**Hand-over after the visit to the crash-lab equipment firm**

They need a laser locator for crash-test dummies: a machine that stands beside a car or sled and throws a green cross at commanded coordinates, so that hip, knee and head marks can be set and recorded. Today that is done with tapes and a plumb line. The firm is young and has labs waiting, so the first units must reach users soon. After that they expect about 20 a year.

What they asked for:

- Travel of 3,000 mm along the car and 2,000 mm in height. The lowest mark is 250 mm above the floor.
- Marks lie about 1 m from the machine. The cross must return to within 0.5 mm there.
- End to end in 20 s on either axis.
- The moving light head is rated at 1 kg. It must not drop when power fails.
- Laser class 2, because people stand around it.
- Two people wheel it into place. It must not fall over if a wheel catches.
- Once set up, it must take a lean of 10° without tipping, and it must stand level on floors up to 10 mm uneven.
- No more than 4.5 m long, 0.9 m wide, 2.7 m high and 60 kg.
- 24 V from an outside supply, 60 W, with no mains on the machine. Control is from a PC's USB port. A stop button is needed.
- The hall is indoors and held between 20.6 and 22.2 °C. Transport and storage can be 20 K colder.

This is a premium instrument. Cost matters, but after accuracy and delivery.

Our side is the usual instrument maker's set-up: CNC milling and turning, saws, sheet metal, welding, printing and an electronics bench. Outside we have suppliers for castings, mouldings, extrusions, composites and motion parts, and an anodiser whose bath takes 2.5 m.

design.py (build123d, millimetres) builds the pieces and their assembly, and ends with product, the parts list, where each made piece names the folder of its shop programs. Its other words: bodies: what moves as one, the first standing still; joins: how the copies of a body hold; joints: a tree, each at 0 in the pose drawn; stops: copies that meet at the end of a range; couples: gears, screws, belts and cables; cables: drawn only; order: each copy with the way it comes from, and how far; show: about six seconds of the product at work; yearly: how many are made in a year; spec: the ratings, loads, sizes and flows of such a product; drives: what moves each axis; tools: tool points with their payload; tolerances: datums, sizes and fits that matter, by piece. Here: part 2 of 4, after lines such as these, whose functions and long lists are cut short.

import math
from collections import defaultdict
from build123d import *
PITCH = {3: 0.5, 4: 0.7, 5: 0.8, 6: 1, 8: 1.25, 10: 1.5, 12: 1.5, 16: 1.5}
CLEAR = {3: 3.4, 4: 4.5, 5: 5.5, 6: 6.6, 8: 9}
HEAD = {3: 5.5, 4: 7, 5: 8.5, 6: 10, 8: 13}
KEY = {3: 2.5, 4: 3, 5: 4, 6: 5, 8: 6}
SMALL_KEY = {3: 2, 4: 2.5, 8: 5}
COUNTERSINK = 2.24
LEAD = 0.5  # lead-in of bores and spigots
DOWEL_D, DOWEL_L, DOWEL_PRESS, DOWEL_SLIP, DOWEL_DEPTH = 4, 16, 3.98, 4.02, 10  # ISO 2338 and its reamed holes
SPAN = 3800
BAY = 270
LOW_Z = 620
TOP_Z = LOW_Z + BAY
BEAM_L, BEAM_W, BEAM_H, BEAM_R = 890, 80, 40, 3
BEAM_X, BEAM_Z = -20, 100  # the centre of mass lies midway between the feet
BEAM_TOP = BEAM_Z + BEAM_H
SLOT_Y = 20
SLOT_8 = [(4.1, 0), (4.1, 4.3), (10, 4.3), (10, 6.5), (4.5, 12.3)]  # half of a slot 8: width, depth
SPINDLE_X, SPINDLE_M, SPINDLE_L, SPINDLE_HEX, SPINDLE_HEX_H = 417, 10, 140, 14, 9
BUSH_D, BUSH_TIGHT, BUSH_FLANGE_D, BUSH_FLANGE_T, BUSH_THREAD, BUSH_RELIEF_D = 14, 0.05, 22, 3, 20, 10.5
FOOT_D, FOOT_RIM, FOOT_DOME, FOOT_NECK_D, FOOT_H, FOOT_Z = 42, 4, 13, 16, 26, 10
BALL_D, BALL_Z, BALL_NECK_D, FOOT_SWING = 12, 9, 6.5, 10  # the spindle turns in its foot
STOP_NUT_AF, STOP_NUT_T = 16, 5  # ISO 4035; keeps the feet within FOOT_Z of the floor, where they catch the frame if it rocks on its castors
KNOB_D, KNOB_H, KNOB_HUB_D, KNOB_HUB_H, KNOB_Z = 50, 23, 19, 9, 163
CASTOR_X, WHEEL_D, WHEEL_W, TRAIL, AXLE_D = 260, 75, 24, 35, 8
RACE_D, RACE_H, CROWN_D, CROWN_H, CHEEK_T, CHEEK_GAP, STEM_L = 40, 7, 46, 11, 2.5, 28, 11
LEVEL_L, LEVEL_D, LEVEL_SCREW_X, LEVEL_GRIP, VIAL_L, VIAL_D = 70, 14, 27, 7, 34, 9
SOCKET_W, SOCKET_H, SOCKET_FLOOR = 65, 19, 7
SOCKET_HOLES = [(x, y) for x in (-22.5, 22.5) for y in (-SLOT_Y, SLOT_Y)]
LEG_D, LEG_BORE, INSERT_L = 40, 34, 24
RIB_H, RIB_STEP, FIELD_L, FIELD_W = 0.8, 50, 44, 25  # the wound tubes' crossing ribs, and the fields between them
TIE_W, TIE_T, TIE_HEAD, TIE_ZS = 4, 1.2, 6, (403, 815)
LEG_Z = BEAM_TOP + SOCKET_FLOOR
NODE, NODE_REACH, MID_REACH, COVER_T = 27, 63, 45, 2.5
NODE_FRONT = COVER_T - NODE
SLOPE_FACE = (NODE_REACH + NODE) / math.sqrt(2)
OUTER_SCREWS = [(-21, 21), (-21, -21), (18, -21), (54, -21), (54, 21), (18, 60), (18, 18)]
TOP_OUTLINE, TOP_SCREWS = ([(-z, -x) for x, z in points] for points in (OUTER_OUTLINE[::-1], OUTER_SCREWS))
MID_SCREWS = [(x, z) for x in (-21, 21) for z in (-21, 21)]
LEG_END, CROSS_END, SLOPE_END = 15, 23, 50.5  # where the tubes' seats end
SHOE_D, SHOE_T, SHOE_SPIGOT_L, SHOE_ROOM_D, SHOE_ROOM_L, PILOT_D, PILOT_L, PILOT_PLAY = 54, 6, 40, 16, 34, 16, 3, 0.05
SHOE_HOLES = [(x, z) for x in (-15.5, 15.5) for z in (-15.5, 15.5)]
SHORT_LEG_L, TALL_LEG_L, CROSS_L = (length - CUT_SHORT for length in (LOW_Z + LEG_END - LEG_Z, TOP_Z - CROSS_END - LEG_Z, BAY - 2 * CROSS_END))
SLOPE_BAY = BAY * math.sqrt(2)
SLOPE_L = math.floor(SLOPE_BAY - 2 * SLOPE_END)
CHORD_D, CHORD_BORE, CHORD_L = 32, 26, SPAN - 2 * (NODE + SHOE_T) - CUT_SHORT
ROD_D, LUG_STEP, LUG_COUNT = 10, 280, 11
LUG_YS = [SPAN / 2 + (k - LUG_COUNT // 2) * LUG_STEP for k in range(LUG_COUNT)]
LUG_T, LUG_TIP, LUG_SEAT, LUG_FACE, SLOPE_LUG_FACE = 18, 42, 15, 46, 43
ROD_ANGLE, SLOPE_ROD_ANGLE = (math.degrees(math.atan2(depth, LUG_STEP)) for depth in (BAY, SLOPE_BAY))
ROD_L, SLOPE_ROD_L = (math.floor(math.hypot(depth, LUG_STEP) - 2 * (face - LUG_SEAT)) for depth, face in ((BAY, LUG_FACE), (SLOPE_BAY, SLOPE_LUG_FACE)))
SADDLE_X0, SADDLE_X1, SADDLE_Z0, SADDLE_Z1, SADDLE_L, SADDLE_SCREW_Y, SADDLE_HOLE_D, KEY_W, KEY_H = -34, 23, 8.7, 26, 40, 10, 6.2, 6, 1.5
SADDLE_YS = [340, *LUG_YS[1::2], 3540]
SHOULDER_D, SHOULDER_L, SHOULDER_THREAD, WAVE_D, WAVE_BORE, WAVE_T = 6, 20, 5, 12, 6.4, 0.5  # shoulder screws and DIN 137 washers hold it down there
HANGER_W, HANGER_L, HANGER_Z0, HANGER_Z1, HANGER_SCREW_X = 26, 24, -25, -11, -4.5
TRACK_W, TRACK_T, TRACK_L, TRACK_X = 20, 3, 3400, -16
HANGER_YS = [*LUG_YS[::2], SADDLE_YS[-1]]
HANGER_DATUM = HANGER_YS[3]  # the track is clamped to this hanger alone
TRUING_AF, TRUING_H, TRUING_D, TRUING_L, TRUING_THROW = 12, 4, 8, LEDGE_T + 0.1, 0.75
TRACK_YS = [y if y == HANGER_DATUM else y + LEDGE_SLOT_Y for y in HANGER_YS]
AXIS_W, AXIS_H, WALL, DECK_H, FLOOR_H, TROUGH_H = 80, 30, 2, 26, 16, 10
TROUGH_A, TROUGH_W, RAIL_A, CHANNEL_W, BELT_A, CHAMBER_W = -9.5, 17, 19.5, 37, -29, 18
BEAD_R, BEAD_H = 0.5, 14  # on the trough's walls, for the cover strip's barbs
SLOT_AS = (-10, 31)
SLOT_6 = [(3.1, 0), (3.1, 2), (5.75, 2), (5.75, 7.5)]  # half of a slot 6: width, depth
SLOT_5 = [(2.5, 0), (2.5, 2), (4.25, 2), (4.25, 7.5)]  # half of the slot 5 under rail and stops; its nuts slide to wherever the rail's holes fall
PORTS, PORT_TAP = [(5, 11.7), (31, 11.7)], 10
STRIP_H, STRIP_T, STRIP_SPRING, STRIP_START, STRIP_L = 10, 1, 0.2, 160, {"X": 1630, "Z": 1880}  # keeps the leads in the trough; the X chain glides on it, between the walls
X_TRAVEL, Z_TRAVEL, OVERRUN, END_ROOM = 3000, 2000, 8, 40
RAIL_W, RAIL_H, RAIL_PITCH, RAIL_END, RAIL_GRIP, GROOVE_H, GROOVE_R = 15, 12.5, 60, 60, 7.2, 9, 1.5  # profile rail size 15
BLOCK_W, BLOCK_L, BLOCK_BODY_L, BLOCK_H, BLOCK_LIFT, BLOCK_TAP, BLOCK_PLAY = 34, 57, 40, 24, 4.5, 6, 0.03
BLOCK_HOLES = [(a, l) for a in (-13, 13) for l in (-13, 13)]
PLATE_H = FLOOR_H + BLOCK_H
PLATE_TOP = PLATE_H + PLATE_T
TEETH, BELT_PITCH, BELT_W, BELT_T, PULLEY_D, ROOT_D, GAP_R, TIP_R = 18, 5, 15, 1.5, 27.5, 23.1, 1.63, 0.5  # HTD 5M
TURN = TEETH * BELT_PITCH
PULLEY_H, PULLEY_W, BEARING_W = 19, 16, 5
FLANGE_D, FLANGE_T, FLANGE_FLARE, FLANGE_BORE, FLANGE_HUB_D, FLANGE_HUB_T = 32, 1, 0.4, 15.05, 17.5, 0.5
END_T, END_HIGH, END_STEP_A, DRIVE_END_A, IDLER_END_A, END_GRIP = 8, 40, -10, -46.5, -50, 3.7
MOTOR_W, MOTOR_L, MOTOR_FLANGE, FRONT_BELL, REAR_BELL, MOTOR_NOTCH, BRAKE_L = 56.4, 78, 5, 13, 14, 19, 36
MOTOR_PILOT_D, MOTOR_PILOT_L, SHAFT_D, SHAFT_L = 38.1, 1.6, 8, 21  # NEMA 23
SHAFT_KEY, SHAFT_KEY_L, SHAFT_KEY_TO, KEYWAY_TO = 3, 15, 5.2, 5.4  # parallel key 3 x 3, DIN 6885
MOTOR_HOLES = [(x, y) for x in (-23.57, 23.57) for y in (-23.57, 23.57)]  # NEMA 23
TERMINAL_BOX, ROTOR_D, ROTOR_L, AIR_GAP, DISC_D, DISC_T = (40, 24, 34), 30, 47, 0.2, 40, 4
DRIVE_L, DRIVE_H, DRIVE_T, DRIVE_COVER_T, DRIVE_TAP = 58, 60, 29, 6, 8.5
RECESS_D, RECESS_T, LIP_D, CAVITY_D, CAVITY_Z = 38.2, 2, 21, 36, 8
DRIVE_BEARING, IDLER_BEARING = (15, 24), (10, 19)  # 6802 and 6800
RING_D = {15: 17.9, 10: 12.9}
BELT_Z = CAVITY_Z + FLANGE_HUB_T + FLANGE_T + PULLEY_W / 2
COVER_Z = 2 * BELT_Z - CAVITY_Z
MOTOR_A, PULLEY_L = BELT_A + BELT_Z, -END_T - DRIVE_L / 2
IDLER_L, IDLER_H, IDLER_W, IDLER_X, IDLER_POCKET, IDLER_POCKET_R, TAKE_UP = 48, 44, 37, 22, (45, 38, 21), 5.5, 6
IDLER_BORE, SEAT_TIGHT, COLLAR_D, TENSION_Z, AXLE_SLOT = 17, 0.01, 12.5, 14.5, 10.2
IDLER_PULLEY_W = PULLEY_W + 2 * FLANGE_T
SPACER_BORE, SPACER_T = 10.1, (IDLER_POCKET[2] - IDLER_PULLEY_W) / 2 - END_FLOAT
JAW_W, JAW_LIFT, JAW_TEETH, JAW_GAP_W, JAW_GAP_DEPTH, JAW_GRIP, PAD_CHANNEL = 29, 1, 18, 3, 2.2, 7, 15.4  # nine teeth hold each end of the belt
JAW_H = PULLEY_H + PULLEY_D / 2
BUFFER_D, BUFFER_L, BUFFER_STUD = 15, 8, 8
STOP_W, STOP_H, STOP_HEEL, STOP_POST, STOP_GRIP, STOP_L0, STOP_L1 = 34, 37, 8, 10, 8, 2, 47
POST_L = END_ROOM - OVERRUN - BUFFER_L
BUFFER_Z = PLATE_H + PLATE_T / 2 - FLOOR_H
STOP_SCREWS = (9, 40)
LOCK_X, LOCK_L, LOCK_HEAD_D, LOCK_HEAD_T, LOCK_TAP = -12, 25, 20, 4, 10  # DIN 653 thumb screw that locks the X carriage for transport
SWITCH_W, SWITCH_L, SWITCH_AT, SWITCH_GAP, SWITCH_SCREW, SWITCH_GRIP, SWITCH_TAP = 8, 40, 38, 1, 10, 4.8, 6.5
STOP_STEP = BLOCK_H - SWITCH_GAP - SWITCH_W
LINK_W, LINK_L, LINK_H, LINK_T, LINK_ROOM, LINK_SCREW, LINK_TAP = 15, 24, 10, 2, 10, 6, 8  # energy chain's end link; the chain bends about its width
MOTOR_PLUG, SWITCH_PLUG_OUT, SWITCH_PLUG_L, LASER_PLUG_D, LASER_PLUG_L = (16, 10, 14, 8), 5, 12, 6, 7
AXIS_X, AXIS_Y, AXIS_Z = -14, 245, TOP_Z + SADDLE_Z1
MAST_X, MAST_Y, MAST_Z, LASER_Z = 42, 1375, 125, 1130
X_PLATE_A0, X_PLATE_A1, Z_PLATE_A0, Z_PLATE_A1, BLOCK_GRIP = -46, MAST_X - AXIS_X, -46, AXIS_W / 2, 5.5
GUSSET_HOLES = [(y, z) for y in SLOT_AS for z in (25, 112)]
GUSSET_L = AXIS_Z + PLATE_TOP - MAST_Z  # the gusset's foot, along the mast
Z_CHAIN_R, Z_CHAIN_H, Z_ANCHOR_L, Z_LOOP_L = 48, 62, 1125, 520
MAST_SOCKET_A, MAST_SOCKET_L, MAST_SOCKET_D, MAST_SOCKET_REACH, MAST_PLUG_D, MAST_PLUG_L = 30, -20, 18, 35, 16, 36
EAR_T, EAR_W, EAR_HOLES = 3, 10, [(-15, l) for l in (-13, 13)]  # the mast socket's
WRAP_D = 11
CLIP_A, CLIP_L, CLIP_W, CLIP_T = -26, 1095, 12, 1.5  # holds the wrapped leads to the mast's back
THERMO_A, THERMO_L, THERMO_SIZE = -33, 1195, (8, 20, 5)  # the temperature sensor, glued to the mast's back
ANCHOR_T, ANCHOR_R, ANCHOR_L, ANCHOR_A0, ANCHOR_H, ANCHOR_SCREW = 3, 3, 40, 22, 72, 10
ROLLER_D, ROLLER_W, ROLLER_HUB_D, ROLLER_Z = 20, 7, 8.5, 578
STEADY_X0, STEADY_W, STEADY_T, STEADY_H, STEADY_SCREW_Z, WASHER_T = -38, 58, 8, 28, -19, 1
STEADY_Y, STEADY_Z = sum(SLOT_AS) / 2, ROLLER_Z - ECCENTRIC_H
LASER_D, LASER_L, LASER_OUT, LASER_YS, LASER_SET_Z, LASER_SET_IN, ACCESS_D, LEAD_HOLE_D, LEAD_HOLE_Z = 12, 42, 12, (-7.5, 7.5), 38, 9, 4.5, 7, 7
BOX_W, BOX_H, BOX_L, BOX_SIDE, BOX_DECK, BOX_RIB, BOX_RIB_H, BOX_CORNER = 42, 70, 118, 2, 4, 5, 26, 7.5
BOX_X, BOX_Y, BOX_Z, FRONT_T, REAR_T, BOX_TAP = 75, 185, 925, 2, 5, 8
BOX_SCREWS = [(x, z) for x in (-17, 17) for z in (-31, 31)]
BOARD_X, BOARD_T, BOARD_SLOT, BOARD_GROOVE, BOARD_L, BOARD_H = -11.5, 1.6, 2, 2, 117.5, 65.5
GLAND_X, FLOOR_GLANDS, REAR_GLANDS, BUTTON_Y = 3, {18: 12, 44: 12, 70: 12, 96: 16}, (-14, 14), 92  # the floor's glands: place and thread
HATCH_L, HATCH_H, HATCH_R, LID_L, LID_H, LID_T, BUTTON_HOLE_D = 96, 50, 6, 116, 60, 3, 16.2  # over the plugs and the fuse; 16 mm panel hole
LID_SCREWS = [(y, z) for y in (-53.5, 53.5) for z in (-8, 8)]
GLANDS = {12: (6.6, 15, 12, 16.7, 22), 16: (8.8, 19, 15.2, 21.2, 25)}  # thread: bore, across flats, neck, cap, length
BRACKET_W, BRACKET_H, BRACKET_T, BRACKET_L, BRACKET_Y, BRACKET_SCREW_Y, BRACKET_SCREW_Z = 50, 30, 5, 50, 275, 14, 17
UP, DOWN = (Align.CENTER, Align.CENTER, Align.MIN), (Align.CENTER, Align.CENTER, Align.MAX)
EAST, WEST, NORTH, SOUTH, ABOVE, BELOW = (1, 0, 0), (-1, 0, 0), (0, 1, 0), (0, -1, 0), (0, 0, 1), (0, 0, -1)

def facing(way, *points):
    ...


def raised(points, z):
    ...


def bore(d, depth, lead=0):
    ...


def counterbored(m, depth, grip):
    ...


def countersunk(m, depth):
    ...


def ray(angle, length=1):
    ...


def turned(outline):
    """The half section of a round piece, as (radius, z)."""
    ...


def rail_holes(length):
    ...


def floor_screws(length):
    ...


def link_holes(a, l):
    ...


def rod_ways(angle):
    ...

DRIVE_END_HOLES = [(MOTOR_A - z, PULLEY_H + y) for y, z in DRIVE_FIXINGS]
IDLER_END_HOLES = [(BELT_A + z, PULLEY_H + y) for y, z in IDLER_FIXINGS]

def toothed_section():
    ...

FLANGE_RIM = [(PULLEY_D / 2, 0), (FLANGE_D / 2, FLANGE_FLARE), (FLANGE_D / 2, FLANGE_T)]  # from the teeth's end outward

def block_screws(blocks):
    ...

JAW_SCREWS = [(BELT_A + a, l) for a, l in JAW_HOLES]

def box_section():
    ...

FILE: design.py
BOX_FIXINGS = [(-BOX_W / 2, BRACKET_Y - BOX_Y + y, AXIS_Z - BRACKET_T + BRACKET_SCREW_Z - BOX_Z) for y in (-BRACKET_SCREW_Y, BRACKET_SCREW_Y)]
LID_SEAT = Plane(origin=(BOX_W / 2, BOX_L / 2, 0), x_dir=NORTH, z_dir=EAST)


def make_control_box():
    with BuildPart() as box:
        extrude(Plane.XZ * box_section(), BOX_L, dir=NORTH)
        with Locations(*facing(SOUTH, *[(x, 0, z) for x, z in BOX_SCREWS]), *facing(NORTH, *[(x, BOX_L, z) for x, z in BOX_SCREWS])):
            bore(3, BOX_TAP)
        with Locations(*facing(WEST, *BOX_FIXINGS)):
            bore(4, BOX_RIB)
        for y, m in FLOOR_GLANDS.items():
            with Locations(*facing(BELOW, (GLAND_X, y, -BOX_H / 2))):
                bore(m, BOX_DECK)
        with BuildSketch(LID_SEAT):
            RectangleRounded(HATCH_L, HATCH_H, HATCH_R)
        extrude(amount=-BOX_RIB, mode=Mode.SUBTRACT)
        with Locations(LID_SEAT), Locations(*LID_SCREWS):
            bore(3, BOX_RIB)
    return box.part


def make_box_lid():
    with BuildPart() as lid:
        with BuildSketch():
            RectangleRounded(LID_L, LID_H, HATCH_R)
            with Locations(*LID_SCREWS):
                Circle(CLEAR[3] / 2, mode=Mode.SUBTRACT)
            with Locations((BUTTON_Y - BOX_L / 2, 0)):
                Circle(BUTTON_HOLE_D / 2, mode=Mode.SUBTRACT)
        extrude(amount=LID_T)
    return lid.part


def box_plate(thickness, glands):
    with BuildPart() as plate:
        with BuildSketch():
            RectangleRounded(BOX_W, BOX_H, 1)
            with Locations(*BOX_SCREWS):
                Circle(CLEAR[3] / 2, mode=Mode.SUBTRACT)
            for z in glands:
                with Locations((GLAND_X, z)):
                    Circle(12 / 2, mode=Mode.SUBTRACT)
        extrude(amount=thickness)
    return plate.part


def make_box_front():
    return box_plate(FRONT_T, ())


def make_box_rear():
    return box_plate(REAR_T, REAR_GLANDS)


BRACKET_SLOT_X = BOX_X - BOX_W / 2 - AXIS_X - SLOT_AS[1]


def make_box_bracket():
    with BuildPart() as bracket:
        with BuildSketch(Plane.XZ):
            Rectangle(BRACKET_W, BRACKET_T, align=Align.MIN)
            Rectangle(BRACKET_T, BRACKET_H, align=Align.MIN)
        extrude(amount=BRACKET_L / 2, both=True)
        with GridLocations(0, 2 * BRACKET_SCREW_Y, 1, 2):
            with Locations((BRACKET_SLOT_X, 0, BRACKET_T)):
                bore(CLEAR[5], BRACKET_T)
            with Locations(*facing(WEST, (0, 0, BRACKET_SCREW_Z))):
                bore(CLEAR[4], BRACKET_T)
    return bracket.part


def make_controller_board():
    with BuildPart() as board:
        Box(BOARD_L, BOARD_H, BOARD_T, align=(Align.MIN, Align.CENTER, Align.MIN))
    return board.part


# ---- Bought parts
def tube(d, inside, length):
    with BuildPart() as part:
        with BuildSketch():
            Circle(d / 2)
            if inside:
                Circle(inside / 2, mode=Mode.SUBTRACT)
        extrude(amount=length)
    return part.part


def wound_tube(length, *free):
    """Its ribs cross along the free lengths; where it is bonded it is left round."""
    with BuildPart() as field:
        with BuildSketch(Plane.YZ):
            Polygon((0, -FIELD_L / 2), (FIELD_W / 2, 0), (0, FIELD_L / 2), (-FIELD_W / 2, 0), align=None)
        extrude(amount=LEG_D)
        Cylinder(LEG_D / 2 - RIB_H, RIB_STEP, mode=Mode.SUBTRACT)
    with BuildPart() as part:
        Cylinder(LEG_D / 2, length, align=UP)
        Hole(LEG_BORE / 2)
        for start, end in free:
            rows = int((end - start - FIELD_L) // (RIB_STEP / 2)) + 1
            with Locations(*[Pos(0, 0, (start + end) / 2 + (k - (rows - 1) / 2) * RIB_STEP / 2) * Rot(Z=45 * k + 90 * j) for k in range(rows) for j in range(4)]):
                add(field.part, mode=Mode.SUBTRACT)
    return part.part


LEG_FREE, UPPER_FREE = (SOCKET_H - SOCKET_FLOOR, LOW_Z - NODE - LEG_Z), (LOW_Z + NODE - LEG_Z, TOP_Z - NODE_REACH - LEG_Z)
CROSS_FREE, SLOPE_FREE = (MID_REACH - CROSS_END, BAY - NODE_REACH - CROSS_END), (SLOPE_FACE - SLOPE_END, SLOPE_L - SLOPE_FACE + SLOPE_END)


def make_cable_tie():
    with BuildPart() as tie:
        Cylinder(LEG_D / 2 + TIE_T, TIE_W)
        with Locations((LEG_D / 2, 0)):
            Box(TIE_HEAD, TIE_HEAD, TIE_HEAD, align=(Align.MIN, Align.CENTER, Align.CENTER))
        Hole(LEG_D / 2)
    return tie.part


def make_screw(name):
    standard, size = name.split()
    m, length = map(int, size[1:].split("x"))
    shank = [(0, -length), (0.39 * m, -length), (m / 2, 0.11 * m - length)]
    head, key = {
        "ISO4762": lambda: ([(m / 2, 0), (HEAD[m] / 2, 0), (HEAD[m] / 2, 0.9 * m), (HEAD[m] / 2 - 0.1 * m, m), (0, m)], KEY[m]),
        "ISO10642": lambda: ([(m / 2, (1 - COUNTERSINK) * m / 2), (COUNTERSINK * m / 2, 0), (0, 0)], SMALL_KEY[m]),
        "ISO7380": lambda: ([(m / 2, 0), (0.95 * m, 0), (0.95 * m, 0.1 * m), (0.8 * m, 0.3 * m), (0.42 * m, 0.55 * m), (0, 0.55 * m)], SMALL_KEY[m]),
        "ISO4026": lambda: ([(m / 2, 0), (0, 0)], m / 2),
    }[standard]()
    with BuildPart() as screw:
        revolve(turned(shank + head), Axis.Z)
        with BuildSketch(Plane.XY.offset(head[-1][1])):
            RegularPolygon(key / 2, 6, major_radius=False)
        extrude(amount=-0.45 * m, mode=Mode.SUBTRACT)
    return screw.part


def make_shoulder_screw():
    with BuildPart() as screw:
        Cylinder(HEAD[6] / 2, 4.5, align=UP)
        Cylinder(SHOULDER_D / 2 - 0.01, SHOULDER_L, align=DOWN)
        Cylinder(5 / 2, SHOULDER_L + SHOULDER_THREAD, align=DOWN)
        with BuildSketch(Plane.XY.offset(4.5)):
            RegularPolygon(KEY[4] / 2, 6, major_radius=False)
        extrude(amount=-2.5, mode=Mode.SUBTRACT)
    return screw.part


def make_thumb_screw():
    with BuildPart() as screw:
        Cylinder(LOCK_HEAD_D / 2, LOCK_HEAD_T, align=UP)
        Cylinder(5 / 2, LOCK_L, align=DOWN)
        chamfer(screw.edges().group_by(Axis.Z)[0] + screw.edges().group_by(Axis.Z)[-1], LEAD)
    return screw.part


def make_dowel():
    with BuildPart() as pin:
        Cylinder(DOWEL_D / 2, DOWEL_L, align=UP)
        chamfer(pin.edges().filter_by(GeomType.CIRCLE), 0.4)
    return pin.part


def plain_nut(flats, m, height):
    with BuildPart() as nut:
        with BuildSketch():
            RegularPolygon(flats / 2, 6, major_radius=False)
        extrude(amount=height)
        Hole(m / 2)
    return nut.part


def make_lock_nut():
    with BuildPart() as nut:
        with BuildSketch():
            RegularPolygon(8 / 2, 6, major_radius=False)
        extrude(amount=4.7)
        Cylinder(7.5 / 2, 6.2, align=UP)
        Hole(5 / 2)
    return nut.part


NUT_8, NUT_6, NUT_5 = (22, 13.5, 6.5, SLOT_8[1][1]), (17, 10.6, 5, SLOT_6[1][1]), (11.5, 7.7, 4, SLOT_5[1][1])  # length, width, height, depth under the face


def make_slot_nut(size, m):
    """Its origin lies on the profile's face, x along the slot."""
    length, width, height, lip = size
    with BuildPart() as nut:
        with Locations((0, 0, -lip)):
            Box(length, width, height, align=DOWN)
        chamfer(nut.edges().filter_by(Axis.X).group_by(Axis.Z)[0], height / 4)
        Hole(m / 2)
    return nut.part


def make_foot():
    with BuildPart() as foot:
        with BuildSketch(Plane.XZ):
            with BuildLine():
                Polyline((FOOT_NECK_D / 2, FOOT_DOME), (0, FOOT_DOME), (0, 0), (FOOT_D / 2, 0), (FOOT_D / 2, FOOT_RIM))
                RadiusArc((FOOT_D / 2, FOOT_RIM), (FOOT_NECK_D / 2, FOOT_DOME), -FOOT_D)
            make_face()
        revolve(axis=Axis.Z)
        with Locations((0, 0, BALL_Z)):
            Sphere(BALL_D / 2 + 0.03, mode=Mode.SUBTRACT)
    return foot.part


def make_spindle():
    """From the foot's sole: ball, neck, hexagon, thread."""
    with BuildPart() as rod:
        with Locations((0, 0, FOOT_H)):
            Cylinder(SPINDLE_M / 2, SPINDLE_L, align=UP)
            chamfer(rod.edges().sort_by(Axis.Z)[-1], 0.6)
            Cylinder(BALL_NECK_D / 2, FOOT_H - BALL_Z, align=DOWN)
        with BuildSketch(Plane.XY.offset(FOOT_H)):
            RegularPolygon(SPINDLE_HEX / 2, 6, major_radius=False)
        extrude(amount=-SPINDLE_HEX_H)
        with Locations((0, 0, BALL_Z)):
            Sphere(BALL_D / 2)
    return rod.part


SPINDLE_TOP = FOOT_Z + FOOT_H + SPINDLE_L


def make_star_knob():
    with BuildPart() as knob:
        with BuildSketch(Plane.XY.offset(KNOB_HUB_H)) as star:
            Circle(KNOB_D / 2)
            with PolarLocations(0.65 * KNOB_D, 7):
                Circle(KNOB_D / 5, mode=Mode.SUBTRACT)
            fillet(star.vertices(), 4)
        extrude(amount=KNOB_H - KNOB_HUB_H)
        fillet(knob.edges().group_by(Axis.Z)[-1], 3)
        Cone(KNOB_HUB_D / 2, KNOB_HUB_D / 2 + 2, KNOB_HUB_H, align=UP)
        with Locations(*facing(BELOW, (0, 0, 0))):
            bore(SPINDLE_M, SPINDLE_TOP - KNOB_Z)
    return knob.part


def make_castor_stem():
    with BuildPart() as stem:
        Cylinder(RACE_D / 2, RACE_H, align=DOWN)
        Cylinder(8 / 2, STEM_L, align=UP)
        Cylinder(AXLE_D, RACE_H + CROWN_H / 2, align=DOWN)
    return stem.part


HUB_Z = WHEEL_D / 2 - BEAM_Z


def make_castor_fork():
    top, under = -RACE_H, -RACE_H - CROWN_H
    with BuildPart() as fork:
        with Locations((0, 0, top)):
            Cylinder(CROWN_D / 2, CROWN_H, align=DOWN)
        fillet(fork.edges().sort_by(Axis.Z)[-1], 3)
        with BuildSketch(Plane.XZ) as cheek:
            Polygon((-17, under + 2), (TRAIL - 8, HUB_Z - 11), (TRAIL + 13, HUB_Z - 11), (TRAIL + 13, under + 2), align=None)
            fillet(cheek.vertices().group_by(Axis.Y)[0], 11)
        extrude(amount=CHEEK_GAP / 2 + CHEEK_T, both=True)
        with Locations((0, 0, under - 1)):
            Box(4 * TRAIL, CHEEK_GAP, BEAM_Z, align=DOWN, mode=Mode.SUBTRACT)
        with BuildSketch(Plane.XZ):
            Polygon((TRAIL + 10, under - 1), (TRAIL + 30, under - 6), (TRAIL + 58, under - 2), (TRAIL + 58, under + 1), (TRAIL + 30, under - 3), (TRAIL + 10, under + 2), align=None)
        extrude(amount=WHEEL_W / 2, both=True)
        with Locations(*facing(NORTH, (TRAIL, 0, HUB_Z))):
            Cylinder(AXLE_D / 2, CHEEK_GAP + 2 * CHEEK_T)
        with BuildSketch(*[Plane(origin=(TRAIL, side * (CHEEK_GAP / 2 + CHEEK_T), HUB_Z), z_dir=(0, side, 0)) for side in (-1, 1)]):
            RegularPolygon(6.5, 6, major_radius=False)
        extrude(amount=4)
        with Locations((0, 0, top)):
            bore(2 * AXLE_D + 0.1, CROWN_H / 2)
    return fork.part


def make_castor_wheel():
    with BuildPart() as wheel:
        Cylinder(WHEEL_D / 2, WHEEL_W)
        fillet(wheel.edges().filter_by(GeomType.CIRCLE), 6)
        with Locations(*facing(ABOVE, (0, 0, WHEEL_W / 2)), *facing(BELOW, (0, 0, -WHEEL_W / 2))):
            bore(WHEEL_D - 24, 2, 1.5)
        Cylinder(AXLE_D, CHEEK_GAP - 0.4)
        Hole(AXLE_D / 2 + 0.05)
    return wheel.part


def make_spirit_level():
    with BuildPart() as level:
        Box(LEVEL_L, LEVEL_D, LEVEL_D, align=UP)
        fillet(level.edges().filter_by(Axis.X).group_by(Axis.Z)[-1], LEVEL_D / 2 - 1)
        with Locations((0, 0, LEVEL_D)):
            Box(VIAL_L, VIAL_D, VIAL_D + 1, align=DOWN, mode=Mode.SUBTRACT)
            with GridLocations(2 * LEVEL_SCREW_X, 0, 2, 1):
                counterbored(4, LEVEL_D, LEVEL_GRIP)
    return level.part


def rail_section(play):
    with BuildSketch() as section:
        Rectangle(RAIL_W + 2 * play, RAIL_H + play, align=(Align.CENTER, Align.MIN))
        with Locations((0, GROOVE_H)), GridLocations(RAIL_W, 0, 2, 1):
            Circle(GROOVE_R - play, mode=Mode.SUBTRACT)
    return section.sketch


def make_rail(length):
    with BuildPart() as rail:
        extrude(Plane.XZ.offset(-RAIL_END) * rail_section(0), length - 2 * RAIL_END, dir=NORTH)
        chamfer(rail.edges().filter_by(Axis.Y).group_by(Axis.Z)[0], LEAD)
        with Locations(*[(0, l, RAIL_H) for l in rail_holes(length)]):
            counterbored(4, RAIL_H, RAIL_GRIP)
    return rail.part


def make_guide_block():
    with BuildPart() as block:
        with Locations((0, 0, BLOCK_LIFT)):
            Box(BLOCK_W, BLOCK_BODY_L, BLOCK_H - BLOCK_LIFT, align=UP)
            Box(BLOCK_W - 1, BLOCK_L, BLOCK_H - BLOCK_LIFT - 1, align=UP)
        extrude(Plane.XZ * rail_section(BLOCK_PLAY), BLOCK_L, both=True, mode=Mode.SUBTRACT)
        with Locations((0, 0, BLOCK_H)), Locations(*BLOCK_HOLES):
            bore(4, BLOCK_TAP)
    return block.part


def make_idler_pulley():
    with BuildPart() as pulley:
        revolve(turned([(r, PULLEY_W / 2 + z) for r, z in ((0, 0), *FLANGE_RIM, (0, FLANGE_T))]), Axis.Z)
        mirror(about=Plane.XY)
        extrude(Plane.XY.offset(-PULLEY_W / 2) * toothed_section(), PULLEY_W)
        Hole(IDLER_BORE / 2)
        with Locations(*facing(ABOVE, (0, 0, IDLER_PULLEY_W / 2)), *facing(BELOW, (0, 0, -IDLER_PULLEY_W / 2))):
            bore(IDLER_BEARING[1] - SEAT_TIGHT, BEARING_W, LEAD)
    return pulley.part


def make_belt(length):
    """The belt's back, from the drive pulley at y = 0; its teeth and its two ends in the clamp are left off"""
    centres = length + END_T + IDLER_X - PULLEY_L
    with BuildPart() as belt:
        with BuildSketch(Plane.YZ):
            with Locations((centres / 2, 0)):
                SlotCenterToCenter(centres, PULLEY_D + 2 * BELT_T)
                SlotCenterToCenter(centres, PULLEY_D, mode=Mode.SUBTRACT)
        extrude(amount=BELT_W / 2, both=True)
    return belt.part


def motor_section(width=MOTOR_W):
    with BuildSketch() as section:
        Rectangle(width, width)
        with GridLocations(2 * MOTOR_NOTCH + MOTOR_W, 2 * MOTOR_NOTCH + MOTOR_W, 2, 2):
            RectangleRounded(MOTOR_W, MOTOR_W, 4.5, mode=Mode.SUBTRACT)
    return section.sketch


def make_motor_flange():
    with BuildPart() as bell:
        with BuildSketch():
            RectangleRounded(MOTOR_W, MOTOR_W, 4)
        extrude(amount=-MOTOR_FLANGE)
        extrude(motor_section(), -FRONT_BELL)
        Cylinder(MOTOR_PILOT_D / 2, MOTOR_PILOT_L, align=UP)
        with Locations(*MOTOR_HOLES):
            Hole(CLEAR[4] / 2)
        Hole(SHAFT_D / 2 + 0.03)
    return bell.part


def make_motor_stator():
    with BuildPart() as stack:
        extrude(Plane.XY.offset(-FRONT_BELL) * motor_section(MOTOR_W - 0.6), FRONT_BELL + REAR_BELL - MOTOR_L)
        Hole(ROTOR_D / 2 + AIR_GAP)
    return stack.part


def make_motor_end():
    with BuildPart() as bell:
        extrude(Plane.XY.offset(REAR_BELL - MOTOR_L) * motor_section(), -REAR_BELL)
        Hole(SHAFT_D / 2 + 0.03)
    return bell.part


def make_motor_brake():
    with BuildPart() as brake:
        extrude(Plane.XY.offset(-MOTOR_L) * motor_section(), -BRAKE_L)
        with Locations((0, MOTOR_W / 2, -MOTOR_L - BRAKE_L)):
            Box(*TERMINAL_BOX, align=(Align.CENTER, Align.MIN, Align.MIN))
        with Locations((0, 0, -MOTOR_L)):
            bore(DISC_D + 2, DISC_T + 2 * AIR_GAP)
    return brake.part


def make_motor_rotor(brake=False):
    with BuildPart() as rotor:
        with Locations((0, 0, SHAFT_L)):
            Cylinder(SHAFT_D / 2 - 0.01, SHAFT_L + MOTOR_L + (1 if brake else -1), align=DOWN)
        if brake:
            with Locations((0, 0, -MOTOR_L - AIR_GAP)):
                Cylinder(DISC_D / 2, DISC_T, align=DOWN)
        with Locations((0, 0, (REAR_BELL - FRONT_BELL - MOTOR_L) / 2)):
            Cylinder(ROTOR_D / 2, ROTOR_L)
        chamfer(rotor.edges().sort_by(Axis.Z)[-1], LEAD)
        with Locations((SHAFT_KEY_TO, 0, SHAFT_L - 1)):
            Box(SHAFT_KEY, SHAFT_KEY - 0.02, SHAFT_KEY_L, align=(Align.MAX, Align.CENTER, Align.MAX))
    return rotor.part


def make_bearing_ring(size, outer):
    inside, outside = size
    with BuildPart() as ring:
        add(tube(outside, RING_D[inside] + 0.1, BEARING_W) if outer else tube(RING_D[inside], inside, BEARING_W))
        chamfer(ring.edges().filter_by(GeomType.CIRCLE).group_by(SortBy.RADIUS)[-1 if outer else 0], 0.3)
    return ring.part


def make_roller_tyre():
    with BuildPart() as tyre:
        with Locations((0, 0, ROLLER_W / 2)):
            Cylinder(ROLLER_D / 2, ROLLER_W - 1)
        Hole(ROLLER_HUB_D / 2 + 0.05)
    return tyre.part


def make_buffer():
    with BuildPart() as buffer:
        Cylinder(BUFFER_D / 2, BUFFER_L, align=UP)
        Cylinder(4 / 2, BUFFER_STUD, align=DOWN)
    return buffer.part

def make_limit_switch():
    with BuildPart() as switch:
        Box(SWITCH_L, SWITCH_W, SWITCH_W, align=UP)
        with Locations((0, 0, SWITCH_W)), GridLocations(2 * SWITCH_SCREW, 0, 2, 1):
            counterbored(3, SWITCH_W, SWITCH_GRIP)
    return switch.part


def make_switch_plug():
    """Sits on the switch's end at x = 0; its lead leaves downward."""
    with BuildPart() as plug:
        Box(SWITCH_PLUG_OUT + SWITCH_W / 2, SWITCH_W, SWITCH_W, align=(Align.MIN, Align.CENTER, Align.CENTER))
        with Locations((SWITCH_PLUG_OUT, 0)):
            Cylinder(SWITCH_W / 2 - 0.5, SWITCH_PLUG_L, align=DOWN)
    return plug.part


def make_mast_socket():
    """The plug stands on it at the origin, and the harness comes in along x."""
    with BuildPart() as socket:
        with Locations((0, 0, MAST_SOCKET_D / 2)):
            Box(MAST_SOCKET_REACH, MAST_PLUG_D, MAST_SOCKET_D, align=(Align.MAX, Align.CENTER, Align.CENTER))
        fillet(socket.edges().filter_by(Axis.X).group_by(Axis.Z)[-1], MAST_PLUG_D / 2 - 1)
        Cylinder(MAST_SOCKET_D / 2, MAST_SOCKET_D, align=UP)
        with BuildSketch():
            with Locations((EAR_HOLES[0][0], 0)):
                SlotCenterToCenter(2 * EAR_HOLES[1][1], EAR_W, rotation=90)
            with Locations(*EAR_HOLES):
                Circle(CLEAR[3] / 2, mode=Mode.SUBTRACT)
        extrude(amount=EAR_T)
    return socket.part


def make_mast_plug():
    r = MAST_PLUG_D / 2
    with BuildPart() as plug:
        revolve(turned([(0, 0), (r, 0), (r, MAST_PLUG_L / 2), (WRAP_D / 2 + 1, MAST_PLUG_L), (0, MAST_PLUG_L)]), Axis.Z)
    return plug.part


CLIP_RING = (CLIP_A - SLOT_AS[0], WRAP_D / 2 + CLIP_T)


def make_harness_clip():
    with BuildPart() as clip:
        with BuildSketch(Plane.XZ):
            with Locations((CLIP_RING[0], 0)):
                Rectangle(CLIP_W / 2 - CLIP_RING[0], 2 * CLIP_T, align=Align.MIN)
            with Locations(CLIP_RING):
                Circle(WRAP_D / 2 + CLIP_T)
                Circle(WRAP_D / 2, mode=Mode.SUBTRACT)
        extrude(amount=CLIP_W / 2, both=True)
        Hole(CLEAR[5] / 2)
    return clip.part


def make_temperature_sensor():
    with BuildPart() as sensor:
        Box(*THERMO_SIZE, align=UP)
        chamfer(sensor.edges().group_by(Axis.Z)[-1], LEAD)
    return sensor.part


def make_chain_end():
    with BuildPart() as link:
        Box(LINK_W, LINK_L, LINK_H, align=UP)
        with Locations((0, 0, LINK_T)):
            Box(LINK_ROOM, LINK_L, LINK_H, align=UP, mode=Mode.SUBTRACT)
            with Locations(*link_holes(0, 0)):
                countersunk(3, LINK_T)
    return link.part


def make_cover_strip(length):
    """Stands on the trough's floor, with its barbs under the beads; it is drawn as it springs, wider than it sits."""
    leg, barb = TROUGH_W / 2 - BEAD_R + STRIP_SPRING, BEAD_H - BEAD_R - TROUGH_H
    half = [(leg - STRIP_T, STRIP_H - STRIP_T), (leg - STRIP_T, 0), (leg - BEAD_R, 0), (leg + BEAD_R - STRIP_SPRING, barb), (leg, barb), (leg, STRIP_H)]
    with BuildPart() as strip:
        with BuildSketch(Plane.XZ):
            Polygon(*half, *[(-a, h) for a, h in half[::-1]], align=None)
        extrude(amount=length, dir=NORTH)
    return strip.part


def make_line_laser():
    with BuildPart() as laser:
        Cylinder(LASER_D / 2 - 0.02, LASER_L, align=DOWN)
        chamfer(laser.edges().filter_by(GeomType.CIRCLE), LEAD)
        bore(LASER_D / 2, 2)
    return laser.part


def make_gland(m):
    inside, flats, neck, cap, length = GLANDS[m]
    with BuildPart() as gland:
        revolve(turned([(0, -8), (m / 2, -8), (m / 2, 0), (neck / 2, 3.5), (neck / 2, 5.5), (cap / 2, 5.5), (cap / 2, length - 6), (neck / 2, length), (0, length)]), Axis.Z)
        with BuildSketch():
            RegularPolygon(flats / 2, 6, major_radius=False)
        extrude(amount=3.5)
        Hole(inside / 2)
    return gland.part


BUTTON_TRAVEL, PANEL_PITCH, PANEL_NUT_AF, PANEL_NUT_T = 3, 1, 19, 4


def make_stop_switch():  # 16 mm panel switch
    with BuildPart() as switch:
        revolve(turned([(0, -20), (7.3, -20), (7.3, -8), (8, -8), (8, 0), (11, 0), (11, 7), (4.05, 7), (4.05, -6), (0, -6)]), Axis.Z)
    return switch.part


def make_stop_button():
    with BuildPart() as button:
        with Locations((0, 0, 7 + BUTTON_TRAVEL)):
            Cylinder(15, 9, align=UP)
            fillet(button.edges().sort_by(Axis.Z)[-1], 5)
            Cylinder(4, 12, align=DOWN)
    return button.part


def make_plug(width, thickness, length, neck):
    """Its face lies on z = 0, and its cable leaves at the top."""
    side = [(width / 2, 0), (width / 2, 0.6 * length), (neck / 2, length)]
    with BuildPart() as plug:
        with BuildSketch(Plane.XZ):
            Polygon(*side, *[(-x, z) for x, z in side[::-1]], align=None)
        extrude(amount=thickness / 2, both=True)
        chamfer(plug.edges().filter_by(Axis.Y, reverse=True), 1)
    return plug.part


# ---- Layout: each copy's place and body, the joins, and the order of assembly
places, bodies, joins, joints, couples, stops, drives = defaultdict(list), defaultdict(list, frame=[]), [], [], [], [], []


def copy(piece, place, body="frame"):
    places[piece].append(place)
    bodies[body].append(f"{piece}-{len(places[piece])}")
    return bodies[body][-1]


def spot(frame, point=(0, 0, 0)):
    return [round(v, 3) for v in (frame * Pos(*point)).position]


def heading(frame, way):
    return [round(v, 6) for v in ((frame * Pos(*way)).position - frame.position).normalized()]


def put(copies, frame=Pos(), way=ABOVE, travel=60):
    return {"put": copies if isinstance(copies, list) else [copies], "from": heading(frame, way), "travel": travel}


def group(name, steps):
    return {"group": name, "steps": steps}


def hinge(name, on, frame, way=ABOVE, **more):
    joints.append({"name": name, "type": "hinge", "on": on, "moves": name, "at": spot(frame), "axis": heading(frame, way), **more})


SCREWS = {
    "Cap screw M3x10": "ISO4762 M3x10", "Cap screw M3x20": "ISO4762 M3x20", "Cap screw M4x10": "ISO4762 M4x10", "Cap screw M4x12": "ISO4762 M4x12",
    "Cap screw M4x14": "ISO4762 M4x14", "Cap screw M4x16": "ISO4762 M4x16", "Cap screw M4x20": "ISO4762 M4x20", "Cap screw M4x30": "ISO4762 M4x30",
    "Cap screw M5x10": "ISO4762 M5x10", "Cap screw M5x12": "ISO4762 M5x12", "Cap screw M5x16": "ISO4762 M5x16",
    "Cap screw M5x20": "ISO4762 M5x20", "Cap screw M5x25": "ISO4762 M5x25", "Cap screw M5x35": "ISO4762 M5x35", "Cap screw M6x30": "ISO4762 M6x30",
    "Flat screw M3x6": "ISO10642 M3x6", "Flat screw M3x8": "ISO10642 M3x8", "Flat screw M4x10": "ISO10642 M4x10", "Flat screw M4x40": "ISO10642 M4x40", "Flat screw M8x25": "ISO10642 M8x25",
    "Button screw M3x8": "ISO7380 M3x8", "Button screw M3x12": "ISO7380 M3x12", "Set screw M4x6": "ISO4026 M4x6", "Set screw M4x20": "ISO4026 M4x20",
}


def screw_in(piece, frame, way, points, body="frame", travel=0):
    return put([copy(piece, frame * seat, body) for seat in facing(way, *points)], frame, way, travel or int(piece.split("x")[-1]) + 10)


def screw_in_sideways(piece, frame, way, points, aside):
    """For screws that are brought in from the side, under an overhang."""
    step = screw_in(piece, frame, way, points)
    return {"put": step["put"], "path": [[v * step["travel"] for v in step["from"]], list(aside)]}


def web(name, start, end, lug_piece, rod_piece, rod_length, angle):
    """A zigzag of lugs and rods between the chords at start and end (x, z)."""
    steps, rod = [], None
    for k, y in enumerate(LUG_YS):
        (x, z), (x1, z1) = (start, end) if k % 2 == 0 else (end, start)
        frame = Location(Plane(origin=(x, y, z), x_dir=(z1 - z, 0, x - x1), z_dir=(x1 - x, 0, z1 - z)))
        block = copy(lug_piece, frame)
        joins.append([block, CHORDS[x, z], "glue"])
        back, on = rod_ways(angle)
        steps.append(put(block, frame, [-v for v in back], 2 * LUG_SEAT))
        if rod:
            joins.append([rod, block, "glue"])
        if k < LUG_COUNT - 1:
            gap = (math.hypot(x1 - x, LUG_STEP, z1 - z) - rod_length) / 2
            rod = copy(rod_piece, frame * facing(on, Vector(on) * gap)[0])
            joins.append([rod, block, "glue"])
            steps.append(put(rod, frame, on, 2 * LUG_SEAT))
    return group(name, steps)


OUTER, MIDDLE, TOP = (-BAY, LOW_Z), (0, LOW_Z), (0, TOP_Z)
CHORDS = {(x, z): copy("Chord", facing(NORTH, (x, (SPAN - CHORD_L) / 2, z))[0]) for x, z in (OUTER, MIDDLE, TOP)}


def track():
    """The hangers are screwed to the track first, and so are bonded to the chord in line."""
    hangers = [copy("Track hanger", Pos(0, y, LOW_Z)) for y in HANGER_YS]
    joins.extend([hanger, CHORDS[MIDDLE], "glue"] for hanger in hangers)
    under = LOW_Z + HANGER_Z0
    eccentrics = [copy("Track eccentric", Pos(HANGER_SCREW_X, y + TRUING_THROW, under + TRUING_L)) for y in TRACK_YS if y != HANGER_DATUM]
    steps = [put(copy("Steady track", Pos(TRACK_X, SPAN / 2, under) * Rot(X=180))), put(hangers), put(eccentrics)]
    return group("track", steps + [screw_in("Flat screw M4x10", Pos(), BELOW, [(HANGER_SCREW_X, y, under - TRACK_T) for y in TRACK_YS])])


def girder():
    steps = [
        web("floor web", OUTER, MIDDLE, "Lug", "Lattice rod", ROD_L, ROD_ANGLE),
        web("slope web", TOP, OUTER, "Slope lug", "Slope rod", SLOPE_ROD_L, SLOPE_ROD_ANGLE),
        web("upright web", MIDDLE, TOP, "Lug", "Lattice rod", ROD_L, ROD_ANGLE),
        put("@floor web"), put(CHORDS[OUTER], way=WEST), put(CHORDS[MIDDLE], way=EAST), put("@slope web", way=(1, 0, 1)),
        {"put": ["@upright web"], "path": [[0, 0, 6], [80, 0, 0]]}, put(CHORDS[TOP], way=ray(67.5)),
    ]
    for y, way, out in ((NODE, NORTH, SOUTH), (SPAN - NODE, SOUTH, NORTH)):
        shoes = [copy("Chord shoe", Location(Plane(origin=(x, y, z), x_dir=EAST, z_dir=way))) for x, z in CHORDS]
        joins.extend([shoe, chord, "glue"] for shoe, chord in zip(shoes, CHORDS.values()))
        steps.append(put(shoes, way=out))
    return group("girder", steps + [track(), put("@track", way=BELOW)])


def trestle(end, y, out):
    """The carbon frame of one stand; out is the side of its covers along y."""
    here, outward = Pos(0, y, 0), (0, out, 0)
    outer = copy(f"{end} outer node", here * Pos(-BAY, 0, LOW_Z))
    top = copy(f"{end} top node", here * Pos(0, 0, TOP_Z))
    middle = copy("Middle node", here * Pos(0, 0, LOW_Z) * Rot(X=90 + 90 * out))
    cross = copy("Cross tube", here * facing(WEST, ((CROSS_L - BAY) / 2, 0, LOW_Z))[0])
    slope = copy("Slope tube", here * Pos(-BAY, 0, LOW_Z) * facing(ray(45), ray(45, (SLOPE_BAY - SLOPE_L) / 2))[0])
    feet = [here * Pos(x, 0, BEAM_TOP) for x in (-BAY, 0)]
    legs = [copy(piece, foot * Pos(0, 0, SOCKET_FLOOR)) for piece, foot in zip(("Short leg", "Tall leg"), feet)]
    inserts = [copy("Leg insert", foot * Pos(0, 0, SOCKET_FLOOR)) for foot in feet]
    pairs = [(cross, middle), (cross, outer), (slope, outer), (slope, top), (legs[0], outer), (legs[1], middle), (legs[1], top), *zip(inserts, legs)]
    joins.extend([*pair, "glue"] for pair in pairs)
    steps = [put(middle), put(cross, way=WEST), put(outer, way=WEST), put(slope, way=ray(45)), put(top, way=ray(45)), put(legs, way=BELOW, travel=BAY + 60), put(inserts, way=BELOW)]
    steps += [put([copy("Leg socket", foot) for foot in feet], way=BELOW), screw_in("Flat screw M8x25", here, BELOW, [(x, 0, BEAM_TOP) for x in (-BAY, 0)])]
    hands = ("Right cover", "Left cover")[::-out]
    covers, seats = [], []
    for piece, (x, z), screws, x_dir in ((hands[0], OUTER, OUTER_SCREWS, BELOW), (hands[1], TOP, TOP_SCREWS, BELOW), ("Middle cover", MIDDLE, MID_SCREWS, EAST)):
        covers.append(copy(piece, here * Location(Plane(origin=(x, -out * NODE_FRONT, z), x_dir=x_dir if out > 0 else EAST, z_dir=outward))))
        seats += [(x + u, out * NODE, z + v) for u, v in screws]
    return group(f"{end} trestle", steps + [put(covers, way=outward), screw_in("Flat screw M3x8", here, outward, seats)])


def spirit_level(frame, screw, body="frame"):
    level = [copy("Spirit level", frame, body), copy("Level vial", frame * facing(EAST, (-VIAL_L / 2, 0, LEVEL_D - 1 - VIAL_D / 2))[0], body)]
    return [put(level, frame), screw_in(screw, frame, ABOVE, [(x, 0, LEVEL_GRIP) for x in (-LEVEL_SCREW_X, LEVEL_SCREW_X)], body)]


def stand(end, y, out, swivels):
    here = Pos(0, y, 0)
    beam = copy("Base beam", here * Pos(BEAM_X, 0, BEAM_Z + BEAM_H / 2))
    socket_screws = [(x + u, v) for x in (-BAY, 0) for u, v in SOCKET_HOLES]
    level_screws = [(-BAY / 2 + x, SLOT_Y) for x in (-LEVEL_SCREW_X, LEVEL_SCREW_X)]
    castor_spots = [here * Pos(BEAM_X + x, -SLOT_Y, BEAM_Z) for x in (-CASTOR_X, CASTOR_X)]
    nuts = [copy(piece, here * Pos(*point)) for piece, points in (("Slot nut M6", socket_screws), ("Slot nut M4", level_screws)) for point in raised(points, BEAM_TOP)]
    nuts += [copy("Slot nut M8", castor * Rot(X=180)) for castor in castor_spots]
    steps = [put(beam), put(nuts, way=EAST, travel=BEAM_L)]
    for side, x, castor, swivel in zip(("left", "right"), (BEAM_X - SPINDLE_X, BEAM_X + SPINDLE_X), castor_spots, swivels):
        name, line = f"{end.lower()} {side}", here * Pos(x, 0, 0)
        bush = copy("Spindle bush", line * Pos(0, 0, BEAM_Z))
        rod, nut, knob = (copy(piece, line * Pos(0, 0, z), f"{name} spindle") for piece, z in (("Spindle", FOOT_Z), ("Stop nut", BEAM_Z - BUSH_FLANGE_T - STOP_NUT_T), ("Star knob", KNOB_Z)))
        foot = copy("Foot", line * Pos(0, 0, FOOT_Z), f"{name} foot")
        joins.extend([[bush, beam, "press"], [nut, rod, "glue"], [knob, rod, "glue"]])  # nut and knob are screwed on with thread lock
        down = (BEAM_TOP - KNOB_Z) * 360 / PITCH[SPINDLE_M]  # its last 13 mm jack the stand off the castors
        joints.append({"name": f"{name} spindle", "type": "screw", "on": "frame", "moves": f"{name} spindle", "at": spot(line), "axis": ABOVE, "pitch": PITCH[SPINDLE_M], "range": [down, 0]})
        joints.append({"name": f"{name} foot", "type": "ball", "on": f"{name} spindle", "moves": f"{name} foot", "at": spot(line, (0, 0, FOOT_Z + BALL_Z)), "axis": ABOVE, "range": [-FOOT_SWING, FOOT_SWING], "slack": True})
        stops.append({"joint": f"{name} spindle", "at": 0, "between": [nut, bush]})
        fork = castor * Rot(Z=swivel)
        wheel = fork * Pos(TRAIL, 0, HUB_Z) * Rot(X=90)
        unit = [copy("Castor stem", castor), copy("Castor fork", fork, f"{name} swivel"), copy("Castor wheel", wheel, f"{name} wheel")]
        hinge(f"{name} swivel", "frame", castor)
        hinge(f"{name} wheel", f"{name} swivel", wheel)
        steps += [put(bush, way=BELOW), group(f"{name} jack", [put([rod, foot]), put(nut, travel=SPINDLE_L)]), put(f"@{name} jack", way=BELOW, travel=BEAM_Z), put(knob), put(unit, way=BELOW, travel=30)]
    steps += spirit_level(here * Pos(-BAY / 2, SLOT_Y, BEAM_TOP), "Cap screw M4x16")
    steps += [trestle(end, y, out), put(f"@{end} trestle")]
    steps += [screw_in_sideways("Cap screw M6x30", here, ABOVE, [(x, v, BEAM_TOP + SOCKET_H) for x, v in socket_screws if v == row], (0, 4 * row, 0)) for row in (-SLOT_Y, SLOT_Y)]
    return group(f"{end} stand", steps)


def shoe_screws(y, way):
    return [screw_in_sideways("Cap screw M4x12", Pos(), way, [(x + u, y, z + v) for x, z in CHORDS], (math.copysign(BEAM_L, u), 0, math.copysign(SHOE_D, v))) for u, v in SHOE_HOLES]


DRIVE_HEAD = Location(Plane(origin=(MOTOR_A, PULLEY_L, PULLEY_H), x_dir=NORTH, z_dir=WEST))
MOTOR_SOCKETS = {
    "X": Location(Plane(origin=(0, MOTOR_W / 2, REAR_BELL / 2 - MOTOR_L), x_dir=EAST, z_dir=NORTH)),
    "Z": Location(Plane(origin=(TERMINAL_BOX[0] / 2, (MOTOR_W + TERMINAL_BOX[1]) / 2, TERMINAL_BOX[2] / 2 - MOTOR_L - BRAKE_L), x_dir=ABOVE, z_dir=EAST)),
}


def drive_head(name, frame, body):
    head = frame * DRIVE_HEAD
    turning = f"{name.lower()} pulley"
    housing, lid, pulley = copy("Drive housing", head, body), copy("Drive cover", head, body), copy("Drive pulley", head, turning)
    rings = [[copy("Drive bearing outer", head * Pos(0, 0, z), body), copy("Drive bearing inner", head * Pos(0, 0, z), turning)] for z in (CAVITY_Z - BEARING_W, COVER_Z)]
    joins.extend([inner, pulley, "press"] for outer, inner in rings)
    motor = [copy(f"{name} motor {part}", head, body) for part in ("flange", "stator", "end")] + [copy(f"{name} motor rotor", head, turning)]
    if name == "Z":
        motor.append(copy("Z motor brake", head, body))
    motor.append(copy(f"{name} motor plug", head * MOTOR_SOCKETS[name], body))
    hinge(turning, body, head)
    steps = [put(pulley, head)]
    for bearing, way in zip(rings, (BELOW, ABOVE)):
        steps += [put(copy("Pulley flange", head * facing(way, (0, 0, BELT_Z + way[2] * PULLEY_W / 2))[0], turning), head, way, 15), put(bearing, head, way, 15)]
    steps = [group(f"{name} pulley", steps), put(housing, head), put(f"@{name} pulley", head), put(lid, head)]
    steps += [screw_in("Cap screw M4x12", head, ABOVE, raised(MOTOR_HOLES, DRIVE_T + DRIVE_COVER_T), body)]
    steps += [put(copy("Drive end plate", frame, body), frame, NORTH), screw_in("Cap screw M4x10", frame, NORTH, [(a, END_GRIP - END_T, h) for a, h in DRIVE_END_HOLES], body)]
    later = [screw_in("Cap screw M4x12", frame, SOUTH, [(a, -END_GRIP, h) for a, h in PORTS], body), put(motor, head, BELOW, 40)]
    later += [screw_in("Cap screw M4x12", head, BELOW, raised(MOTOR_HOLES, -MOTOR_FLANGE), body, MOTOR_L + BRAKE_L + 15)]
    return [group(f"{name} drive head", steps), put(f"@{name} drive head", frame, SOUTH), *later], pulley, motor


def idler_head(name, frame, length, body):
    head = frame * Location(Plane(origin=(BELT_A, length + END_T, PULLEY_H), x_dir=NORTH, z_dir=WEST))
    turning, line = f"{name.lower()} idler", head * Pos(IDLER_X, 0, 0)
    pulley, axle = copy("Idler pulley", line, turning), copy("Idler axle", line, body)
    rings = [[copy("Idler bearing outer", line * Pos(0, 0, z), turning), copy("Idler bearing inner", line * Pos(0, 0, z), body)] for z in (-IDLER_PULLEY_W / 2, IDLER_PULLEY_W / 2 - BEARING_W)]
    joins.extend([outer, pulley, "press"] for outer, inner in rings)
    hinge(turning, body, line)
    spacers = [copy("Idler spacer", line * Pos(0, 0, z), body) for z in (-IDLER_PULLEY_W / 2 - SPACER_T, IDLER_PULLEY_W / 2)]
    steps = [group(f"{name} idler", [put(pulley, head), put(rings[0], head, BELOW, 15), put(axle, head), put(rings[1], head, ABOVE, 30), put(spacers[0], head, BELOW, 15), put(spacers[1], head, ABOVE, 15)])]
    steps += [put(copy("Idler housing", head, body), head), put(f"@{name} idler", head, WEST), screw_in("Cap screw M4x30", head, EAST, [(IDLER_L, 0, z) for z in (-TENSION_Z, TENSION_Z)], body)]
    joins.extend([screw, axle, "glue"] for screw in steps[-1]["put"])  # thread lock, once the belt is tensioned and tracks
    steps += [put(copy("Idler end plate", frame * Pos(0, length, 0), body), frame, SOUTH), screw_in("Cap screw M4x10", frame, SOUTH, [(a, length + END_T - END_GRIP, h) for a, h in IDLER_END_HOLES], body)]
    return [group(f"{name} idler head", steps), put(f"@{name} idler head", frame, NORTH), screw_in("Cap screw M4x12", frame, NORTH, [(a, length + END_GRIP, h) for a, h in PORTS], body)], pulley


def chain_end(frame, floor, way, body, screw="Flat screw M3x8"):
    """way: out of the face that it is screwed to, in the plane of the chain's loop."""
    seat = frame * Location(Plane(origin=floor, x_dir=Vector(NORTH).cross(Vector(way)), z_dir=way))
    return [put(copy("Chain end", seat, body), seat, ABOVE, 30), screw_in(screw, seat, ABOVE, raised(link_holes(0, 0), LINK_T), body, 30)]


SWITCH_SIDES, SWITCH_H = {"X": 1, "Z": -1}, FLOOR_H + STOP_STEP + SWITCH_W / 2


def belt_axis(name, profile, frame, length, plate_length, at, blocks, nut_spots, body, speed):
    """One axis on the bench, up to its belt; its carriage stands at l = at."""
    moving, joint, carriage = f"{name.lower()} carriage", name.lower(), frame * Pos(0, at, 0)
    nuts = [copy("Axis slot nut", frame * Location(Plane(origin=(a, l, 0), x_dir=NORTH, z_dir=BELOW)), body) for a, l in nut_spots]
    steps = [put(copy(profile, frame, body), frame), put(nuts, frame, SOUTH, max(l for a, l in nut_spots) + 30)]
    steps.append(put([copy("Rail slot nut", frame * Pos(RAIL_A, l, FLOOR_H) * Rot(Z=90), body) for l in floor_screws(length)], frame, SOUTH, length + 30))
    steps += [put(copy(f"{name} rail", frame * Pos(RAIL_A, 0, FLOOR_H), body), frame), screw_in("Cap screw M4x14", frame, ABOVE, [(RAIL_A, l, FLOOR_H + RAIL_GRIP) for l in rail_holes(length)], body)]
    steps += [put([copy(f"{name} guide block", carriage * Pos(RAIL_A, l, FLOOR_H), moving) for l in blocks], frame, SOUTH, at + plate_length)]
    strip = copy(f"{name} cover strip", frame * Pos(TROUGH_A, STRIP_START, TROUGH_H), body)
    joins.append([strip, f"{profile}-1", "snap"])
    steps.append(put(strip, frame))
    buffers = []
    for end, l in ((frame * Pos(RAIL_A, 0, FLOOR_H), SWITCH_AT), (frame * Pos(RAIL_A, length, FLOOR_H) * Rot(Z=180), length - SWITCH_AT)):
        steps += [put(copy("Stop block", end, body), end), screw_in("Cap screw M4x14", end, ABOVE, [(0, l, STOP_GRIP) for l in STOP_SCREWS], body, 40)]
        plug = frame * Pos(RAIL_A, l, SWITCH_H) * Rot(Z=90 - 90 * SWITCH_SIDES[name]) * Pos(SWITCH_L / 2, 0, 0)
        steps += [put([copy("Limit switch", end * Pos(0, SWITCH_AT, STOP_STEP), body), copy("Switch plug", plug, body)], end), screw_in("Cap screw M3x10", end, ABOVE, [(a, SWITCH_AT, STOP_STEP + SWITCH_GRIP) for a in (-SWITCH_SCREW, SWITCH_SCREW)], body)]
        buffers.append(copy("Buffer", end * facing(NORTH, (0, POST_L, BUFFER_Z))[0], body))
        steps.append(put(buffers[-1], end, NORTH, 30))
    drive, pulley, motor = drive_head(name, frame, body)
    idle, idler = idler_head(name, frame, length, body)
    belt = copy(f"{name} belt", frame * Pos(BELT_A, PULLEY_L, PULLEY_H), body)
    jaw, pad = (copy(piece, carriage * Pos(BELT_A, 0, JAW_H), moving) for piece in ("Belt jaw", "Belt pad"))
    plate = copy(f"{name} carriage", carriage * Pos(0, 0, PLATE_H), moving)
    steps += [*drive, *idle, {"put": [belt], "in_place": "threaded"}, put(plate, frame), screw_in("Cap screw M4x10", carriage, ABOVE, raised(block_screws(blocks), PLATE_H + BLOCK_GRIP), moving)]
    steps += [put(pad, frame, NORTH, plate_length), put(jaw, frame, WEST), screw_in("Cap screw M3x20", carriage, ABOVE, raised(JAW_SCREWS, PLATE_H + JAW_GRIP), moving)]
    ends = [END_ROOM - OVERRUN + plate_length / 2 - at, length - END_ROOM + OVERRUN - plate_length / 2 - at]
    joints.append({"name": joint, "type": "slide", "on": body, "moves": moving, "at": spot(carriage, (RAIL_A, 0, FLOOR_H + GROOVE_H)), "axis": heading(frame, NORTH), "range": ends})
    stops.extend({"joint": joint, "at": end, "between": [plate, buffer]} for end, buffer in zip(ends, buffers))
    couples.append({"follows": f"{joint} pulley", "drive": joint, "ratio": 360 / TURN, "between": [pulley, jaw], "belt": belt})
    couples.append({"follows": f"{joint} idler", "drive": f"{joint} pulley", "between": [idler, pulley], "belt": belt})
    drives.append({"joint": joint, "by": [motor[1], motor[3]], "rated": 60, "peak": 90, "speed": speed, "brake": name == "Z"})  # microstepped on 24 V: 0.86 N m at 200 mm/s, 1.3 N m at rest
    return steps


BOX = Pos(BOX_X, BOX_Y, BOX_Z)
BRACKET = Pos(BOX_X - BOX_W / 2, BRACKET_Y, AXIS_Z - BRACKET_T) * Rot(Z=180)


def control_box():
    lid = BOX * Location(LID_SEAT)
    button = lid * Pos(BUTTON_Y - BOX_L / 2, 0, LID_T)
    joints.append({"name": "stop button", "type": "slide", "on": "frame", "moves": "stop button", "at": spot(button), "axis": WEST, "range": [0, BUTTON_TRAVEL]})
    steps = [put(copy("Control box", BOX)), put(copy("Box bracket", BRACKET), way=WEST), screw_in("Cap screw M4x10", BOX, WEST, [(x - BRACKET_T, y, z) for x, y, z in BOX_FIXINGS])]
    steps += [put(copy("Controller board", BOX * Location(Plane(origin=(BOARD_X - BOARD_T / 2, (BOX_L - BOARD_L) / 2, 0), x_dir=NORTH, z_dir=EAST))), way=SOUTH, travel=BOX_L + 10)]
    steps += [put([copy({12: "Cable gland", 16: "Harness gland"}[m], BOX * facing(BELOW, (GLAND_X, y, -BOX_H / 2))[0]) for y, m in FLOOR_GLANDS.items()], way=BELOW)]
    steps += [put(copy("Box front", BOX * Location(Plane.XZ)), way=SOUTH), screw_in("Button screw M3x8", BOX, SOUTH, [(x, -FRONT_T, z) for x, z in BOX_SCREWS])]
    steps += [put(copy("Box rear", BOX * Pos(0, BOX_L + REAR_T, 0) * Location(Plane.XZ)), way=NORTH), screw_in("Button screw M3x12", BOX, NORTH, [(x, BOX_L + REAR_T, z) for x, z in BOX_SCREWS])]
    steps += [put([copy("Cable gland", BOX * seat) for seat in facing(NORTH, *[(GLAND_X, BOX_L + REAR_T, z) for z in REAR_GLANDS])], way=NORTH)]
    switch, nut = [copy("Stop switch", button), copy("Stop button", button, "stop button")], copy("Panel nut", button * Pos(0, 0, -LID_T - PANEL_NUT_T))
    steps += [group("box lid", [put(copy("Box lid", lid), lid), put(switch, lid), put(nut, lid, BELOW)]), put("@box lid", lid), screw_in("Button screw M3x8", lid, ABOVE, raised(LID_SCREWS, LID_T))]
    return group("control box", steps)


X_AXIS, X_AT = Pos(AXIS_X, AXIS_Y, AXIS_Z), MAST_Y - AXIS_Y
Z_AXIS, Z_AT = Location(Plane(origin=(MAST_X, MAST_Y, MAST_Z), x_dir=NORTH, z_dir=EAST)), LASER_Z - MAST_Z
X_CARRIAGE, Z_CARRIAGE = X_AXIS * Pos(0, X_AT, 0), Z_AXIS * Pos(0, Z_AT, 0)
SADDLE_NUTS = [(SLOT_AS[0], y + v - AXIS_Y) for y in SADDLE_YS for v in (-SADDLE_SCREW_Y, SADDLE_SCREW_Y)]
BRACKET_NUTS = [(SLOT_AS[1], BRACKET_Y + v - AXIS_Y) for v in (-BRACKET_SCREW_Y, BRACKET_SCREW_Y)]
GUSSET_NUTS = [(a, GUSSET_L + z) for a, z in GUSSET_HOLES]
STEADY_NUTS = [(a, STEADY_Z + STEADY_SCREW_Z - MAST_Z) for a in SLOT_AS]
ANCHOR_NUTS = [(SLOT_AS[1], Z_ANCHOR_L + l) for l in (-ANCHOR_SCREW, ANCHOR_SCREW)]
CLIP_NUT = (SLOT_AS[0], CLIP_L)
MAST_SOCKET = X_CARRIAGE * Pos(MAST_SOCKET_A, MAST_SOCKET_L, PLATE_TOP)
